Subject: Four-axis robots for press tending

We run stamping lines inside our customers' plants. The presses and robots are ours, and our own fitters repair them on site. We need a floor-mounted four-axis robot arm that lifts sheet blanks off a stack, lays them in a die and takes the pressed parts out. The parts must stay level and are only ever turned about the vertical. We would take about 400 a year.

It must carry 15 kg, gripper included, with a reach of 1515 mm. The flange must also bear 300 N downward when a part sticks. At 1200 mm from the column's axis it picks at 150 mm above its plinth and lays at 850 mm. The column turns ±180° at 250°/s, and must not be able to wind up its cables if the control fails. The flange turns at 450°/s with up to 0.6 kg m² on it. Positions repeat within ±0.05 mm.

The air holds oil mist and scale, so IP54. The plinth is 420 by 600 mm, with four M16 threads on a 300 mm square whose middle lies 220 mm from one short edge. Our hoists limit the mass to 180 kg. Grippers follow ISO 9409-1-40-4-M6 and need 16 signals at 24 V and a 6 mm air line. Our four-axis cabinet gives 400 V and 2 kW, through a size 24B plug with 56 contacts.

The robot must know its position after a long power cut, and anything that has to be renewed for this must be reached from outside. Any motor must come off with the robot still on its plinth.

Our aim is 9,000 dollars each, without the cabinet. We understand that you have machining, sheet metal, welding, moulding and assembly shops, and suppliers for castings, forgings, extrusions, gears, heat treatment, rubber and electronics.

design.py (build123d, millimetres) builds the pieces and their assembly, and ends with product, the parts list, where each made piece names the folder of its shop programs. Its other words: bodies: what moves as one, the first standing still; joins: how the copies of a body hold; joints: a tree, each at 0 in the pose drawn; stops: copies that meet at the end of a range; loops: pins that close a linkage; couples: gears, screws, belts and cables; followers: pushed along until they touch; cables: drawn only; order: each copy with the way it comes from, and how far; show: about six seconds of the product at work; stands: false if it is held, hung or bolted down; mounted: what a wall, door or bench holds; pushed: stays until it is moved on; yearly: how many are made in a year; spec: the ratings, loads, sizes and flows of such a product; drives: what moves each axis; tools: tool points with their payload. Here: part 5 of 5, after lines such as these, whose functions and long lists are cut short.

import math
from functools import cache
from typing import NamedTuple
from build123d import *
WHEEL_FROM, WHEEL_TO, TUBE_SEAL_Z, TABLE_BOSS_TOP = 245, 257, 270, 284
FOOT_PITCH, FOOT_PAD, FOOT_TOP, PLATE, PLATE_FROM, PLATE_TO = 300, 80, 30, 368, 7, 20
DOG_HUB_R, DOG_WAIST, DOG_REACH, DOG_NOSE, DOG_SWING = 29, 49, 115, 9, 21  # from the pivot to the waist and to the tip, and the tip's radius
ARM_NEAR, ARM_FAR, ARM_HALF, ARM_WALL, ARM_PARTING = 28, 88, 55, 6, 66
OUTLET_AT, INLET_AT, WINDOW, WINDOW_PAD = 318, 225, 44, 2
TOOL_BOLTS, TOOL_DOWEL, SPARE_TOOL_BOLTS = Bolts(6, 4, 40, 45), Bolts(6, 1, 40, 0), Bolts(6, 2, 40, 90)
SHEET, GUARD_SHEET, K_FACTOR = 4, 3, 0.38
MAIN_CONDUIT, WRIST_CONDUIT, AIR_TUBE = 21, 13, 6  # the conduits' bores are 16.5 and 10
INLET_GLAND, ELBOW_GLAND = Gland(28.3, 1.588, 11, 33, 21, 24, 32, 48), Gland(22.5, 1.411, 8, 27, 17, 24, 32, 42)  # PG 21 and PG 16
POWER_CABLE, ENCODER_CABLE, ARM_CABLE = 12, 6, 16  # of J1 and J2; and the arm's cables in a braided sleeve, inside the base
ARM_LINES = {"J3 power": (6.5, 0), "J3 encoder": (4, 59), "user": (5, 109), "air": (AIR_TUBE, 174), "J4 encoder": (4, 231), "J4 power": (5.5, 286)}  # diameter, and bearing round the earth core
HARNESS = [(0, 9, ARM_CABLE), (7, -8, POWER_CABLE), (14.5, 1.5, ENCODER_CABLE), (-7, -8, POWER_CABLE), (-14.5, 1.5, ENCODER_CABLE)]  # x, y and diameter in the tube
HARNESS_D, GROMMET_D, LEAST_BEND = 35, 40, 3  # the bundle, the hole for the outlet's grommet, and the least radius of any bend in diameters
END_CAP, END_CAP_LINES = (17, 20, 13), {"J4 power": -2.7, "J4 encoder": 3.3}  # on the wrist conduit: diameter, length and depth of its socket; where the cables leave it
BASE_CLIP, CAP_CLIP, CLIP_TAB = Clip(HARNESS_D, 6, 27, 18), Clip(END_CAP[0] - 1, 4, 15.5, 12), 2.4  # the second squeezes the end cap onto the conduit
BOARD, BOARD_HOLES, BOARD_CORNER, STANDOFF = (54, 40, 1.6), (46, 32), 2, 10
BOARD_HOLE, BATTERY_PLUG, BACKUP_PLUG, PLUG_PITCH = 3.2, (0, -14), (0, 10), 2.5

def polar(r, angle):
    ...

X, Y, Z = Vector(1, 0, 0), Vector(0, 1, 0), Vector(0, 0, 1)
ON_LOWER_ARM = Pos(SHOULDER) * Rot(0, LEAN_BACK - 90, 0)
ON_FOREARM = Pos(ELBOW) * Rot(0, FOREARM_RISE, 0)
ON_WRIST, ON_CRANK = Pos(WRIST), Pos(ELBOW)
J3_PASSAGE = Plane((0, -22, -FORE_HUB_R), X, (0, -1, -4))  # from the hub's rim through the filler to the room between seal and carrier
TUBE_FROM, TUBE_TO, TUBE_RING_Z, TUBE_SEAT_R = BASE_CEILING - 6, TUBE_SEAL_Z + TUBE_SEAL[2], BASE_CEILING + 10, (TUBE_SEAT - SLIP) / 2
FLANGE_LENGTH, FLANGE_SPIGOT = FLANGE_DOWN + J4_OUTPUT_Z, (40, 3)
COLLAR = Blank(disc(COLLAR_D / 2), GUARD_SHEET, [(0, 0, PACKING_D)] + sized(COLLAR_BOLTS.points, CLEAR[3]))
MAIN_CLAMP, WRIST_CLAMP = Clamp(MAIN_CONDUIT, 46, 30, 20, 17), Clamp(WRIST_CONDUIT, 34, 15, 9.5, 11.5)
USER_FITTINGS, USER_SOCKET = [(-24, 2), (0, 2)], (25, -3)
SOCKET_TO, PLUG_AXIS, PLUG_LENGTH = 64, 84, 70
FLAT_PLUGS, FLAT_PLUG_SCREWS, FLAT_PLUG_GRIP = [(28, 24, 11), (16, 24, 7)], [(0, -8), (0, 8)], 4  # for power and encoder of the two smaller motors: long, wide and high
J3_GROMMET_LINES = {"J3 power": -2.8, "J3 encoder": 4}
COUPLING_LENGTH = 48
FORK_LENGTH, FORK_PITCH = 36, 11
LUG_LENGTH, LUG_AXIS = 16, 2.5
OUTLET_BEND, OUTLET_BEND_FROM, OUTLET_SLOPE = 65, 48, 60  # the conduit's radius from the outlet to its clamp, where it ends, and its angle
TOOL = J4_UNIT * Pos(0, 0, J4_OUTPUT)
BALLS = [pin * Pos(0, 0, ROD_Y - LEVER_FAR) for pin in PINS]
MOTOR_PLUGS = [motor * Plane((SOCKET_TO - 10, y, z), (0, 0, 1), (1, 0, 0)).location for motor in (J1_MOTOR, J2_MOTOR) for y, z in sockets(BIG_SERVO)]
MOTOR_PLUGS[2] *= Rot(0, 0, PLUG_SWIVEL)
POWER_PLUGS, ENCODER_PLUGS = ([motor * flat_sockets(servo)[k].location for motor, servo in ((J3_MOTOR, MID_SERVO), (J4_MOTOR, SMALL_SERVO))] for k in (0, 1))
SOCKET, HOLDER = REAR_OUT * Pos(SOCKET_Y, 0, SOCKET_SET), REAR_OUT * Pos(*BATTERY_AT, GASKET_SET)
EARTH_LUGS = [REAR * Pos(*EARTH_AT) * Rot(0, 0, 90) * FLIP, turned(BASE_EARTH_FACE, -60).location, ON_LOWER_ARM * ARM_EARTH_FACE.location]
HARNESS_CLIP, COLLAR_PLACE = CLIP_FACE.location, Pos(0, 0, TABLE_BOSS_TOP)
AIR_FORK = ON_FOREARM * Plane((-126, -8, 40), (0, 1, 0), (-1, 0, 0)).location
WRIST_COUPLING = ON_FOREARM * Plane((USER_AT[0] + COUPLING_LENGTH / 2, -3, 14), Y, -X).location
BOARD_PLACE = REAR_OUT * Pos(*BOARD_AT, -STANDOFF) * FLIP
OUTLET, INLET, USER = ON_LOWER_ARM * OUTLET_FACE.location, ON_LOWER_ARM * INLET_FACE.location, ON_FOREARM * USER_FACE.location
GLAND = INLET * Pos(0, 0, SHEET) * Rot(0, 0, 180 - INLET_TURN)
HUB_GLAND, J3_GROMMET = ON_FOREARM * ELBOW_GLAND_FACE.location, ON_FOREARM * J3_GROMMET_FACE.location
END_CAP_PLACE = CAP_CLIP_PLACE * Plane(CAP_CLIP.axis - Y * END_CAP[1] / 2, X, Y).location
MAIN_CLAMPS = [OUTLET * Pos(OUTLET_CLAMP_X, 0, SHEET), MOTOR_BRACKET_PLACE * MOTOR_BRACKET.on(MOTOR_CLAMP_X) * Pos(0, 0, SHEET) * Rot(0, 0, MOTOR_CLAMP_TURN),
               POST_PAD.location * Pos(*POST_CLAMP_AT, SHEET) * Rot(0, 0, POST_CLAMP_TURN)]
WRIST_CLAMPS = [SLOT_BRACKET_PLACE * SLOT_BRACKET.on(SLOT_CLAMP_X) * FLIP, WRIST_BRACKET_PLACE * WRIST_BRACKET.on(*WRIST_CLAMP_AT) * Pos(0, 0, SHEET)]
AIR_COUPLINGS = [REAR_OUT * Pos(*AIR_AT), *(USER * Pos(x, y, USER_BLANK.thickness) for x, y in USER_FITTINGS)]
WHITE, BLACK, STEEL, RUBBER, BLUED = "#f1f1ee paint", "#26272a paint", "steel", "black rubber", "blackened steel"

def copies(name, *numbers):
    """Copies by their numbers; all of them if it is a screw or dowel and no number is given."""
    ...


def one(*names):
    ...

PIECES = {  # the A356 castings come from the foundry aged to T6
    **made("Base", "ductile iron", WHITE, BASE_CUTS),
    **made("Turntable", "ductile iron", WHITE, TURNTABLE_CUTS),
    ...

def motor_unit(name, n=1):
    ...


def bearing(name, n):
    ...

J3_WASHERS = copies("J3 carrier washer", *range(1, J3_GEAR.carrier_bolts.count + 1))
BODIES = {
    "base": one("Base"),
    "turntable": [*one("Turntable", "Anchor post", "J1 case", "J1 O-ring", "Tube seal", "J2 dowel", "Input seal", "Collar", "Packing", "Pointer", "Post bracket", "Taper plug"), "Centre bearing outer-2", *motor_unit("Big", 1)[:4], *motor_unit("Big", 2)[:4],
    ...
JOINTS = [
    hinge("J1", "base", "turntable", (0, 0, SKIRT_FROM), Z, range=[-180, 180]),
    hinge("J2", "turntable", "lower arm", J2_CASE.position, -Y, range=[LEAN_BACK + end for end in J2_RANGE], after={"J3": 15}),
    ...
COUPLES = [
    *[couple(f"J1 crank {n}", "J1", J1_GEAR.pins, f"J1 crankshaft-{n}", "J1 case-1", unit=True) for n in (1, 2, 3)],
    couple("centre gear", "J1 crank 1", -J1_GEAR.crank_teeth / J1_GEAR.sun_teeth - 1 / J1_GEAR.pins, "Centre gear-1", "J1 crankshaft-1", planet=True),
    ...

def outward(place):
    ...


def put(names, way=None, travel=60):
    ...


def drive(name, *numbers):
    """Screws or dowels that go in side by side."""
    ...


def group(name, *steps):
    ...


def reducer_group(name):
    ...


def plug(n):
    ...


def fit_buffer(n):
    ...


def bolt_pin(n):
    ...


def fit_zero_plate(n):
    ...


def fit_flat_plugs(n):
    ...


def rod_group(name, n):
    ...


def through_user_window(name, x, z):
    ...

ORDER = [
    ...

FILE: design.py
    group("J1 motor", put(motor_unit("Big", 1)), put("J1 pinion-1", -Z), put("Pinion washer-1", -Z), drive("J1 pinion screw")),
    put("@J1 motor", Z, 90), drive("Big motor screw", 1, 2, 3, 4), *fit_buffer(1), *fit_buffer(2), put("Input seal-1", Y), drive("J2 dowel"), drive("Post dowel"),
    group("post", put("Anchor post-1"), put("Rod pin-1", Y)),
    put("@post", Y), drive("Post screw"),
    reducer_group("J2"), reducer_group("J3"),
    group("stub", put("Crank stub-1"), put("Small O-ring-2", -Y, 20)),
    group("inlet", put("Gland plate-1"), put("Conduit gland-1", Y), put("Gland nut-1", -Y)),
    group("outlet", put("Conduit flange-1"), put("Outlet grommet-1", -Y, 20)),
    group("lower arm", put("Lower arm-1"), put("@J2 reducer", -Y, 80), drive("J2 case screw"), put("@J3 reducer", -Y, 80), drive("J3 case screw"), put("@stub", Y), drive("Stub screw"), plug(2), plug(3),
          put("Core plug-1", Y, 20), put("Earth lug-3", Y), drive("Bonding screw", 2),
          put("@inlet", Y), drive("Window screw", 5, 6, 7, 8), put("@outlet", -Y), drive("Window screw", 1, 2, 3, 4), put("Main clamp-1", -Y), drive("Clamp screw", 1, 2)),
    put("@lower arm", Y, 170), drive("J2 carrier screw"), put("Post bracket-1", Y), drive("Post bracket screw"), put("Main clamp-3", Y), drive("Clamp screw", 5, 6),
    group("J2 motor", put(motor_unit("Big", 2)), put("Input pinion-1", Y), put("Pinion seal-1", Y), drive("Input pinion screw", 1)),
    put("@J2 motor", -Y, 150), drive("Big motor screw", 5, 6, 7, 8),
    group("user plate", put("User plate-1"), put(["Air coupling-2", "Air coupling-3", "User socket-1"], -Y), put(copies("Bulkhead nut", 2, 3, 4), Y)),
    group("forearm", put("Forearm-1"), put("Input seal-2", Y), drive("J3 dowel"), *fit_buffer(3), *fit_buffer(4), *fit_buffer(5), *fit_zero_plate(3), plug(4),
          put("Passage plug-1", outward(ON_FOREARM * J3_PASSAGE.location), 25), put(["Elbow gland-1", "J3 grommet-1"], -Y, 30),
          through_user_window("Air fork-1", -68, -17), through_user_window("Wrist coupling-1", 0, 9), put("@user plate", -Y), drive("User plate screw")),
    put("@forearm", -Y, 110), put(J3_WASHERS, -Y), drive("J3 carrier screw"), put("J3 adapter-1", -Y),
    group("J3 motor", put(motor_unit("J3")), put("Input pinion-2", Y), put("Pinion seal-2", Y), drive("Input pinion screw", 2)),
    put("@J3 motor", -Y, 150), drive("J3 motor screw"), *fit_flat_plugs(1),
    put("Motor bracket-1", -Y, 180), drive("Forearm bracket screw", 1, 2), put("Main clamp-2", outward(MAIN_CLAMPS[1])), drive("Clamp screw", 3, 4),
    group("slot bracket", put("Slot bracket-1"), put("Wrist clamp-1", outward(WRIST_CLAMPS[0])), drive("Clamp screw", 7, 8)),
    put("@slot bracket", -Y), drive("Forearm bracket screw", 3, 4),
    group("crank", put("Bell crank-1"), put(copies("Rod pin", 2, 3), Y), *bolt_pin(1), *bolt_pin(2), put(bearing("Pivot", 3), Y), put(bearing("Pivot", 4), Y)),
    put("@crank", Y), put("End washer-5", Y), put("End screw-5", Y), put("Shim-3", Y), put("Bearing cap-3", Y), drive("Cap screw", *range(13, 19)),
    group("flange", put("Tool flange-1"), drive("Flange dowel")),
    group("J4 unit", put(one("Circular spline", "Flexspline", "Wave generator")), put("J4 O-ring-1", Z)),
    group("conduit's end", put("Cap clip-1"), put("End cap-1", -outward(END_CAP_PLACE), 30)),
    group("guard", put("Guard-1"), put("@conduit's end", Y, 30), drive("Cap clip screw")),
    group("wrist", put("Wrist housing-1"), put("Rod pin-4", Y), *bolt_pin(3), put("@J4 unit", -Z, 70), drive("J4 unit screw"), put(motor_unit("J4"), Z, 70), drive("J4 motor screw"),
          drive("Wave generator screw"), *fit_flat_plugs(2), put("@flange", -Z), drive("Flange screw"), put("@guard", Z, 140), drive("Wrist bracket screw", 3, 4)),
    put("@wrist", -X, 120),
    *[step for n, way in ((1, -Y), (2, Y)) for step in (put(f"Seal sleeve-{n}", way), put(f"Wrist seal-{n}", way), put(bearing("Pivot", n), way))],
    put("Wrist shaft-1", Y, 130), put("End washer-7", -Y), put("End screw-7", -Y),
    *[step for n, way in ((1, -Y), (2, Y)) for step in (put(f"Shim-{n}", way), put(f"Bearing cap-{n}", way), drive("Cap screw", *range(6 * n - 5, 6 * n + 1)))],
    put("Wrist bracket-1", -Y), drive("Wrist bracket screw", 1, 2), put("Wrist clamp-2", -Y), drive("Clamp screw", 9, 10),
    rod_group("rear rod", 1), rod_group("upper rod", 2), put("@rear rod", Y), put("@upper rod", Y), put(copies("End washer", 1, 2, 3, 4), Y), put(copies("End screw", 1, 2, 3, 4), Y),
    *[put(f"{'Signal' if n % 2 else 'Motor'} plug-{n // 2 + 1}", outward(place), 30) for n, place in enumerate(MOTOR_PLUGS)],
    group("rear plate", put("Rear plate-1"), put(copies("Standoff", 1, 2, 3, 4), X), put("Battery board-1", -X), drive("Board screw"), put("Socket gasket-1", X), put("Base socket-1", X), drive("Socket screw"),
          put("Air coupling-1", X), put("Bulkhead nut-1", -X), put("Earth seal-1", X), drive("Earth screw"), put("Earth lug-1", -X), put("Earth nut-1", -X),
          put("Battery gasket-1", X), put("Battery holder-1", X), drive("Holder screw"), put(copies("Cell", 1, 2, 3, 4), X), put("Battery gasket-2", X), put("Battery cover-1", X), drive("Battery screw")),
    put("Rear gasket-1", X), put("@rear plate", X), drive("Rear plate screw"),
]


# ======================================================================== cables

LINKS = {"base": Location(), "turntable": Location(), "lower arm": ON_LOWER_ARM, "forearm": ON_FOREARM, "wrist": ON_WRIST}


def on(body, *points, place=None):
    """Corners of a cable's way, in the axes of a link or of a piece on it."""
    return [(body, ((LINKS[body] if place is None else place) * Pos(point)).position) for point in points]


def along(body, place, axis, *stations):
    """Corners on the line of a clamp or plug, which runs along its x."""
    return on(body, *[(x, 0, axis) for x in stations], place=place)


def way(bend, *runs):
    """Body, point and direction along straights from corner to corner, joined by arcs of one radius. Between two bodies the cable hangs free."""
    nodes = [node for run in runs for node in run]
    heads = [(b - a).normalized() for (_, a), (_, b) in zip(nodes, nodes[1:])]
    points = [(*nodes[0], heads[0])]
    for (last, _), (body, at), (following, _), before, after in zip(nodes, nodes[1:], nodes[2:], heads, heads[1:]):
        angle = before.get_angle(after)
        if angle < 0.1:
            points.append((body, at, after))
            continue
        steps, inward = math.ceil(angle / 40), (after - before * after.dot(before)).normalized()
        centre = at - before * bend * math.tan(math.radians(angle / 2)) + inward * bend
        for k in range(0 if last == body else steps, 1 + (2 * steps if following == body else steps)):
            cos, sin = polar(1, angle * k / (2 * steps))
            points.append((body, centre + (before * sin - inward * cos) * bend, before * cos + inward * sin))
    return points + [(*nodes[-1], heads[-1])]


def beside(points, offset):
    """The way of one line in a bundle, from its offset at the start."""
    line, last = [], points[0][2]
    for body, at, head in points:
        offset, last = offset - (last + head) * offset.dot(head) / (1 + last.dot(head)), head
        line.append((body, at + offset, head))
    return line


def backward(points):
    return [(body, at, -head) for body, at, head in points[::-1]]


def cable(d, *ways, finish=RUBBER):
    points = [point for part in ways for point in part]
    kept = points[:1] + [b for a, b in zip(points, points[1:]) if (b[1] - a[1]).length > 0.5]
    return {"d": d, "finish": finish, "through": [[body, list(at), list(head)] for body, at, head in kept]}


def bend(d):
    return LEAST_BEND * d + 1


def laid(d, *runs, finish=RUBBER):
    return cable(d, way(bend(d), *runs), finish=finish)


# J1: from the collar's packing, which turns, the harness runs loose down the tube and once round the dome to the clip.
# That is a metre for each half turn, which torsion cable takes
COLLAR_GRIP, PLUG_NECK, BLUE, EARTH = TABLE_BOSS_TOP + COLLAR.thickness, PLUG_AXIS - SOCKET_TO + 10, "blue plastic", "yellow plastic"
TWIST_LOOP = [(0, 0, 45), (112, 53, 45), (152, 15, 45), (142, -26, 45), (139, -70, 45), (136, -115, 48), (130, -160, 60), (124, -205, 76)]  # r, bearing and z
# Between the clip and the socket it lies in one upright coil, the sleeve outermost. Its slack, 250 or more, lets the wired rear plate be drawn 200 off the box
COIL_AT, COIL_R, COIL_Y, SOCKET_ENTRY = (203, 83), 47, (24, -20), 24
COIL = [Vector(COIL_AT[0] + x, COIL_Y[0] + (COIL_Y[1] - COIL_Y[0]) * k / 6, COIL_AT[1] + z) for k in range(7) for x, z in [polar(2 * COIL_R / math.sqrt(3), 90 - 60 * k)]]
BEFORE_COIL, AFTER_COIL = Vector(106, 24, 91), (SOCKET * Pos(0, SOCKET_ENTRY, -32)).position
COIL_FROM, COIL_TO, HARNESS_BEND = (BEFORE_COIL + COIL[0]) / 2, (COIL[-1] + AFTER_COIL) / 2, bend(ARM_CABLE) + HARNESS[0][1]
DOWN_TO_COIL = way(HARNESS_BEND, on("turntable", (0, 0, COLLAR_GRIP)), on("base", (0, 0, TUBE_FROM), *[(*polar(r, bearing), z) for r, bearing, z in TWIST_LOOP]),
                   on("base", *[BASE_CLIP.axis + Y * y for y in (-46, 36)], place=HARNESS_CLIP), on("base", BEFORE_COIL, COIL_FROM))
ON_TO_SOCKET = way(COIL_R, on("base", COIL_FROM, *COIL, COIL_TO)) + way(HARNESS_BEND, on("base", COIL_TO, AFTER_COIL), on("base", (0, SOCKET_ENTRY, -16), place=SOCKET))


def in_bundle(x, y):
    """The way of one line from the collar to the coil, and from there to the socket."""
    first = beside(DOWN_TO_COIL, Vector(x, y))
    return first, beside(ON_TO_SOCKET, first[-1][1] - COIL_FROM)


def through_j1(n, *ways):
    """One of the harness's five cables, from the base socket up to the collar, and on."""
    x, y, d = HARNESS[n]
    return cable(d, *map(backward, in_bundle(x, y)[::-1]), *ways)


def over_collar(n, rise, *runs, radius=0):
    x, y, d = HARNESS[n]
    return way(radius or bend(d), on("turntable", (x, y, COLLAR_GRIP), (x, y, COLLAR_GRIP + rise)), *runs)


def into_motor(n, lead):
    return along("turntable", MOTOR_PLUGS[n], PLUG_NECK, PLUG_LENGTH + lead, PLUG_LENGTH)


def into_flat_plug(body, places, n, size, lead):
    return along(body, places[n], size[2] / 2, size[0] / 2 + lead, size[0] / 2)


def into_lug(body, n, lead):
    return along(body, EARTH_LUGS[n], LUG_AXIS, LUG_LENGTH + lead, LUG_LENGTH)


# J2: the conduit rises out of the packing. Between the clamp on the post and the gland it crosses the joint's axis; there it is 298 long, and needs 285 at most
SHOULDER_CONDUIT = (over_collar(0, 30, on("turntable", (58, 36, 383), (31, 153, 354)), along("turntable", MAIN_CLAMPS[2], MAIN_CLAMP.axis, -42, -MAIN_CLAMP.length / 2), radius=bend(MAIN_CONDUIT))
                    + way(76, along("turntable", MAIN_CLAMPS[2], MAIN_CLAMP.axis, -MAIN_CLAMP.length / 2, 22), on("turntable", (-189, 142, 411)), on("lower arm", (57, 134, 41)),
                          along("lower arm", GLAND, INLET_GLAND.axis, INLET_GLAND.length + 17, INLET_GLAND.bend)))

# J3: the loop is 515 long, and bends no tighter than R 77 at the ends of the range. The conduit enters the hub by an elbow gland, where it would have to kink
OUTLET_LINE = OUTLET * Pos(OUTLET_BEND_FROM - OUTLET_BEND * math.tan(math.radians(OUTLET_SLOPE / 2)), 0, SHEET + MAIN_CLAMP.axis) * Rot(0, -OUTLET_SLOPE, 0)
ELBOW_CONDUIT = way(OUTLET_BEND, along("lower arm", OUTLET_LINE, 0, -39, 0), along("lower arm", MAIN_CLAMPS[0], MAIN_CLAMP.axis, 97), on("lower arm", (414, -50, -189)), on("forearm", (85, -205, -153), (52, -270, -72)),
                    along("forearm", MAIN_CLAMPS[1], MAIN_CLAMP.axis, 39, -39), on("forearm", (86, -97, 67), (16, -74, 95)),
                    along("forearm", HUB_GLAND, ELBOW_GLAND.axis, ELBOW_GLAND.length + 20, ELBOW_GLAND.bend))
# The wrist: 224 between the clamps, which keeps every bend over R 50 at any pitch of the forearm. The conduit runs from the coupling to the end cap on the guard.
# At the motor the bends are eased to three diameters
WRIST_RUN = way(bend(WRIST_CONDUIT), on("forearm", (0, 0, COUPLING_LENGTH), (0, 0, COUPLING_LENGTH + 20), place=WRIST_COUPLING), along("forearm", WRIST_CLAMPS[0], WRIST_CLAMP.axis, -60, 21),
                on("wrist", (52, -129, -29)), along("wrist", WRIST_CLAMPS[1], WRIST_CLAMP.axis, 21, -44), on("wrist", (-107, -67, -1)), on("wrist", (0, 0, -20), (0, 0, END_CAP[2]), place=END_CAP_PLACE))

EARTH_CORE, CAVITY_Y, HUB_TWIST = 3, (ARM_NEAR + ARM_FAR) / 2, 200
INTO_LOWER_ARM = along("lower arm", GLAND, INLET_GLAND.axis, INLET_GLAND.length, 0) + on("lower arm", (INLET_AT, CAVITY_Y, 0))
THROUGH_LOWER_ARM = way(INLET_GLAND.bend, INTO_LOWER_ARM, along("lower arm", OUTLET_LINE, 0, -67, -39))
INTO_HUB = way(ELBOW_GLAND.bend, along("forearm", HUB_GLAND, ELBOW_GLAND.axis, ELBOW_GLAND.length, 0), on("forearm", (0, 0, -2), place=HUB_GLAND))


def arm_line(name, lead, *runs):
    """One of the arm's lines where it is out of the conduits: in the lower arm, and from the forearm's gland to its plug."""
    d, bearing = ARM_LINES[name]
    finish = BLUE if name == "air" else RUBBER

    def offset(points, across, turn=0):
        u, v = polar((ARM_CABLE + 0.5 - d) / 2, bearing + turn)
        return beside(points, across * u + across.cross(points[0][2]) * v)

    in_gland = offset(INTO_HUB, Y, HUB_TWIST)
    start = in_gland[-1][1]
    return [cable(d, offset(THROUGH_LOWER_ARM, Y), finish=finish), cable(d, in_gland, way(bend(d), [("forearm", start), ("forearm", start + Y * lead)], *runs), finish=finish)]


def out_of_hub(name, deep, lead):
    """J3's cables turn in the well, and leave it by their grommet."""
    return on("forearm", *[(0, J3_GROMMET_LINES[name], z) for z in (-deep, lead)], place=J3_GROMMET)


def out_of_cap(name, lead, *runs):
    return laid(ARM_LINES[name][0], on("wrist", *[(0, END_CAP_LINES[name], z) for z in (END_CAP[2], END_CAP[1] + lead)], place=END_CAP_PLACE), *runs)


BASE_EARTH = in_bundle(11, 9.5)[1]

# The cabinet holds the drives, the supplies and the stop circuit, which opens the drives' contactors and drops the brakes. All rails come in by the base socket:
# - Motor phases and earth, 400 V PWM from the cabinet's axis boards: J1 and J2 7 A (21 A peak) on 1.5 mm2 in screened cables of 12, to M23 plugs of 30 A;
#   J3 3.5 A (11 A) on 0.75 mm2 and J4 1.5 A (5 A) on 0.5 mm2, in screened and sheathed cables of 6.5 and 5.5, to flat plugs.
# - Brakes, 24 V from the cabinet's function board, 0.8, 0.8, 0.5 and 0.3 A: one pair with each motor's phases, 0.5 mm2 (J3 and J4 0.25).
# - Encoders, 5 V 0.2 A each and a serial pair from the axis boards: each motor's encoder cable of three pairs, 0.14 mm2, the third for the backup. J1 and J2 have M17 plugs.
# - Backup, 3.6 V 0.4 mA from the four cells, each through a diode of its own and all through the battery board's fuse, spliced into the encoder cables at the socket.
# - 16 user signals, 24 V 0.5 A on 0.14 mm2, and the 6 mm air line run to the user plate. J4's cables part at the coupling behind it, and go on in the 13 mm conduit.
# - Earth: turntable, forearm and wrist by their motors' frames; rear plate, base and lower arm each by a core of its own, with a toothed lug on bare metal.
# There is no fan and no stop button on the arm.
CABLES = [
    through_j1(0),
    through_j1(1, over_collar(1, 46, on("turntable", (-44, -66, 316), (2, -166, 300)), into_motor(0, 54))),
    through_j1(2, over_collar(2, 23, on("turntable", (78, 2, 308), (136, -96, 308)), into_motor(1, 119))),
    through_j1(3, over_collar(3, 43, on("turntable", (-80, -42, 331)), into_motor(2, 31))),
    through_j1(4, over_collar(4, 24, on("turntable", (-52, -12, 316), (-78, -84, 322)), into_motor(3, 24))),
    cable(MAIN_CONDUIT, SHOULDER_CONDUIT),
    cable(MAIN_CONDUIT, ELBOW_CONDUIT),
    cable(WRIST_CONDUIT, WRIST_RUN),
    *arm_line("J3 power", 27, out_of_hub("J3 power", 29, 11), into_flat_plug("forearm", POWER_PLUGS, 0, FLAT_PLUGS[0], 12)),
    *arm_line("J3 encoder", 25, out_of_hub("J3 encoder", 27, 10), on("forearm", (-49, -126, -18)), into_flat_plug("forearm", ENCODER_PLUGS, 0, FLAT_PLUGS[1], 10)),
    *arm_line("J4 power", 22, on("forearm", (-125, -18, 25)), on("forearm", (0, 2.5, -15), (0, 2.5, 0), place=WRIST_COUPLING)),
    *arm_line("J4 encoder", 17, on("forearm", (-125, -22, 31)), on("forearm", (0, -2.8, -15), (0, -2.8, 0), place=WRIST_COUPLING)),
    *arm_line("user", 28, on("forearm", (-125, -7, 8)), on("forearm", (*USER_SOCKET, -30), (*USER_SOCKET, -10), place=USER)),
    *arm_line("air", 29, on("forearm", (0, 0, -12), (0, 0, 12), place=AIR_FORK)),
    out_of_cap("J4 power", 18, on("wrist", (-163, -41, 65), (-97, -41, 55)), into_flat_plug("wrist", POWER_PLUGS, 1, FLAT_PLUGS[0], 21)),
    out_of_cap("J4 encoder", 14, on("wrist", (-160, -48, 60), (-110, -44, 63)), into_flat_plug("wrist", ENCODER_PLUGS, 1, FLAT_PLUGS[1], 16)),
    laid(AIR_TUBE, on("base", (0, 0, -14), (0, 0, -36), place=AIR_COUPLINGS[0]), on("base", (267, -16, 80), (271, -20, 142), (244, -35, 133)), finish=BLUE),  # on from here inside the sleeve
    *[laid(AIR_TUBE, on("forearm", *[(side * FORK_PITCH / 2, 0, z) for z in (FORK_LENGTH - 12, FORK_LENGTH + lead)], place=AIR_FORK), on("forearm", (0, 0, -34), (0, 0, -14), place=coupling), finish=BLUE)
      for side, lead, coupling in zip((1, -1), (30, 12), AIR_COUPLINGS[1:])],
    *[laid(1.6, on("base", (12 * (k - 2), -20, -15), (12 * (k - 2), -20, -30), place=HOLDER), on("base", *[(BATTERY_PLUG[0] + PLUG_PITCH * (k - 2), BATTERY_PLUG[1], z) for z in (18, BOARD[2])], place=BOARD_PLACE),
           finish="red plastic" if k < 4 else "black plastic") for k in range(5)],
    laid(4, on("base", (*BACKUP_PLUG, BOARD[2]), (*BACKUP_PLUG, 26), place=BOARD_PLACE), on("base", (9, -36, -42), (9, -36, -16), place=SOCKET)),
    laid(EARTH_CORE, on("base", (-9, -50, -16), (-9, -50, -40), place=SOCKET), on("base", (262, -12, 98)), into_lug("base", 0, 14), finish=EARTH),
    cable(EARTH_CORE, backward(BASE_EARTH), way(bend(EARTH_CORE), [BASE_EARTH[0][:2], ("base", BASE_EARTH[0][1] - BASE_EARTH[0][2] * 12)], into_lug("base", 1, 30)), finish=EARTH),
    laid(EARTH_CORE, INTO_LOWER_ARM, on("lower arm", (INLET_AT + 30, CAVITY_Y + 8, -12), (INLET_AT + 46, CAVITY_Y, -20)), into_lug("lower arm", 2, 24), finish=EARTH),
]

product = {
    "name": "Four-axis press-tending robot, 15 kg, 1515 mm",
    "yearly": 400,
    "pieces": PIECES,
    "bodies": BODIES,
    "joins": [["Cap clip-1", "End cap-1", "clamp"]] + [[a, b, "press"] for a, b in [
        ("Rod pin-1", "Anchor post-1"), ("Rod pin-2", "Bell crank-1"), ("Rod pin-3", "Bell crank-1"), ("Rod pin-4", "Wrist housing-1"),
        ("J1 dowel-1", "Base-1"), ("J2 dowel-1", "Turntable-1"), ("Post dowel-1", "Turntable-1"), ("Post dowel-2", "Turntable-1"), ("J3 dowel-1", "Forearm-1"),
        ("J3 dowel-2", "Forearm-1"), ("Dog post-1", "Base-1"), ("Drain plug-1", "Floor cover-1"), ("J3 grommet-1", "Forearm-1"), ("Core plug-1", "Lower arm-1"), ("Input seal-1", "Turntable-1"), ("Input seal-2", "Forearm-1"),
        ("Flange dowel-1", "Tool flange-1"), ("Packing-1", "Collar-1"), ("Outlet grommet-1", "Conduit flange-1"), ("Tube seal-1", "Turntable-1"), ("Wrist seal-1", "Wrist housing-1"), ("Wrist seal-2", "Wrist housing-1"),
        ("Centre bearing inner-1", "Centre gear-1"), ("Centre bearing inner-2", "Centre gear-1"), ("Centre wheel-1", "Centre gear-1"),
        *[(standoff, "Rear plate-1") for standoff in copies("Standoff", 1, 2, 3, 4)]]],  # the standoffs are clinched, and hold by their heads and grooves
    "joints": JOINTS,
    "loops": [{"between": ["rear rod", "bell crank"], "at": list(BALLS[1].position), "axis": list(-Y)}, {"between": ["upper rod", "wrist"], "at": list(BALLS[3].position), "axis": list(-Y)}],
    "couples": COUPLES,
    "followers": [{"joint": "stop dog", "between": ["Stop dog-1", "Turntable-1"], "pushed": True}],
    "stops": [{"joint": "stop dog", "at": side * DOG_SWING, "between": ["Stop dog-1", "Base-1"]} for side in (-1, 1)],
    "drives": [  # rated: the lesser of the reducer's rating at 15 rpm and the motor's torque through the gearing at 80 %; peak: likewise, the motor at three times its rating.
        {"joint": "J1", "by": ["Big stator-1", "Big rotor-1"], "rated": 490, "peak": 1225, "speed": 250, "brake": True},
        {"joint": "J2", "by": ["Big stator-2", "Big rotor-2"], "rated": 495, "peak": 1237, "speed": 215, "brake": True},
        {"joint": "J3", "by": ["J3 stator-1", "J3 rotor-1"], "rated": 205, "peak": 612, "speed": 285, "brake": True},
        {"joint": "J4", "by": ["J4 stator-1", "J4 rotor-1"], "rated": 44, "peak": 96, "speed": 450, "brake": True},
    ],
    "tools": [{"on": "Tool flange-1", "at": list((TOOL * Pos(0, 0, FLANGE_LENGTH)).position), "payload_kg": 15}],
    "cables": CABLES,
    "order": ORDER,
    "show": [
        {"move": {"J2": 55, "J3": 12}, "seconds": 1.2},
        {"move": {"J2": 25, "J3": 5}, "seconds": 0.8},
        {"move": {"J1": 95, "J4": 180}, "seconds": 1.2},
        {"move": {"J2": 80, "J3": -45}, "seconds": 1.2},
        {"move": {"J2": 25, "J3": 5}, "seconds": 0.8},
        {"move": {"J1": 0, "J2": 0, "J3": 0, "J4": 0}, "seconds": 1.2},
    ],
    "stands": False,
    "mounted": ["Base-1"],
    "spec": {"grams": 160000, "ip": 54, "volts": 400, "watts": 2000, "mates": [["Base-1", f"holes {FOOT_PITCH}"], ["Tool flange-1", f"PCD {TOOL_BOLTS.d}"]],
             "loads": [{"on": "Tool flange-1", "newtons": 300, "way": [0, 0, -1]}]},  # the payload at twice its weight
}
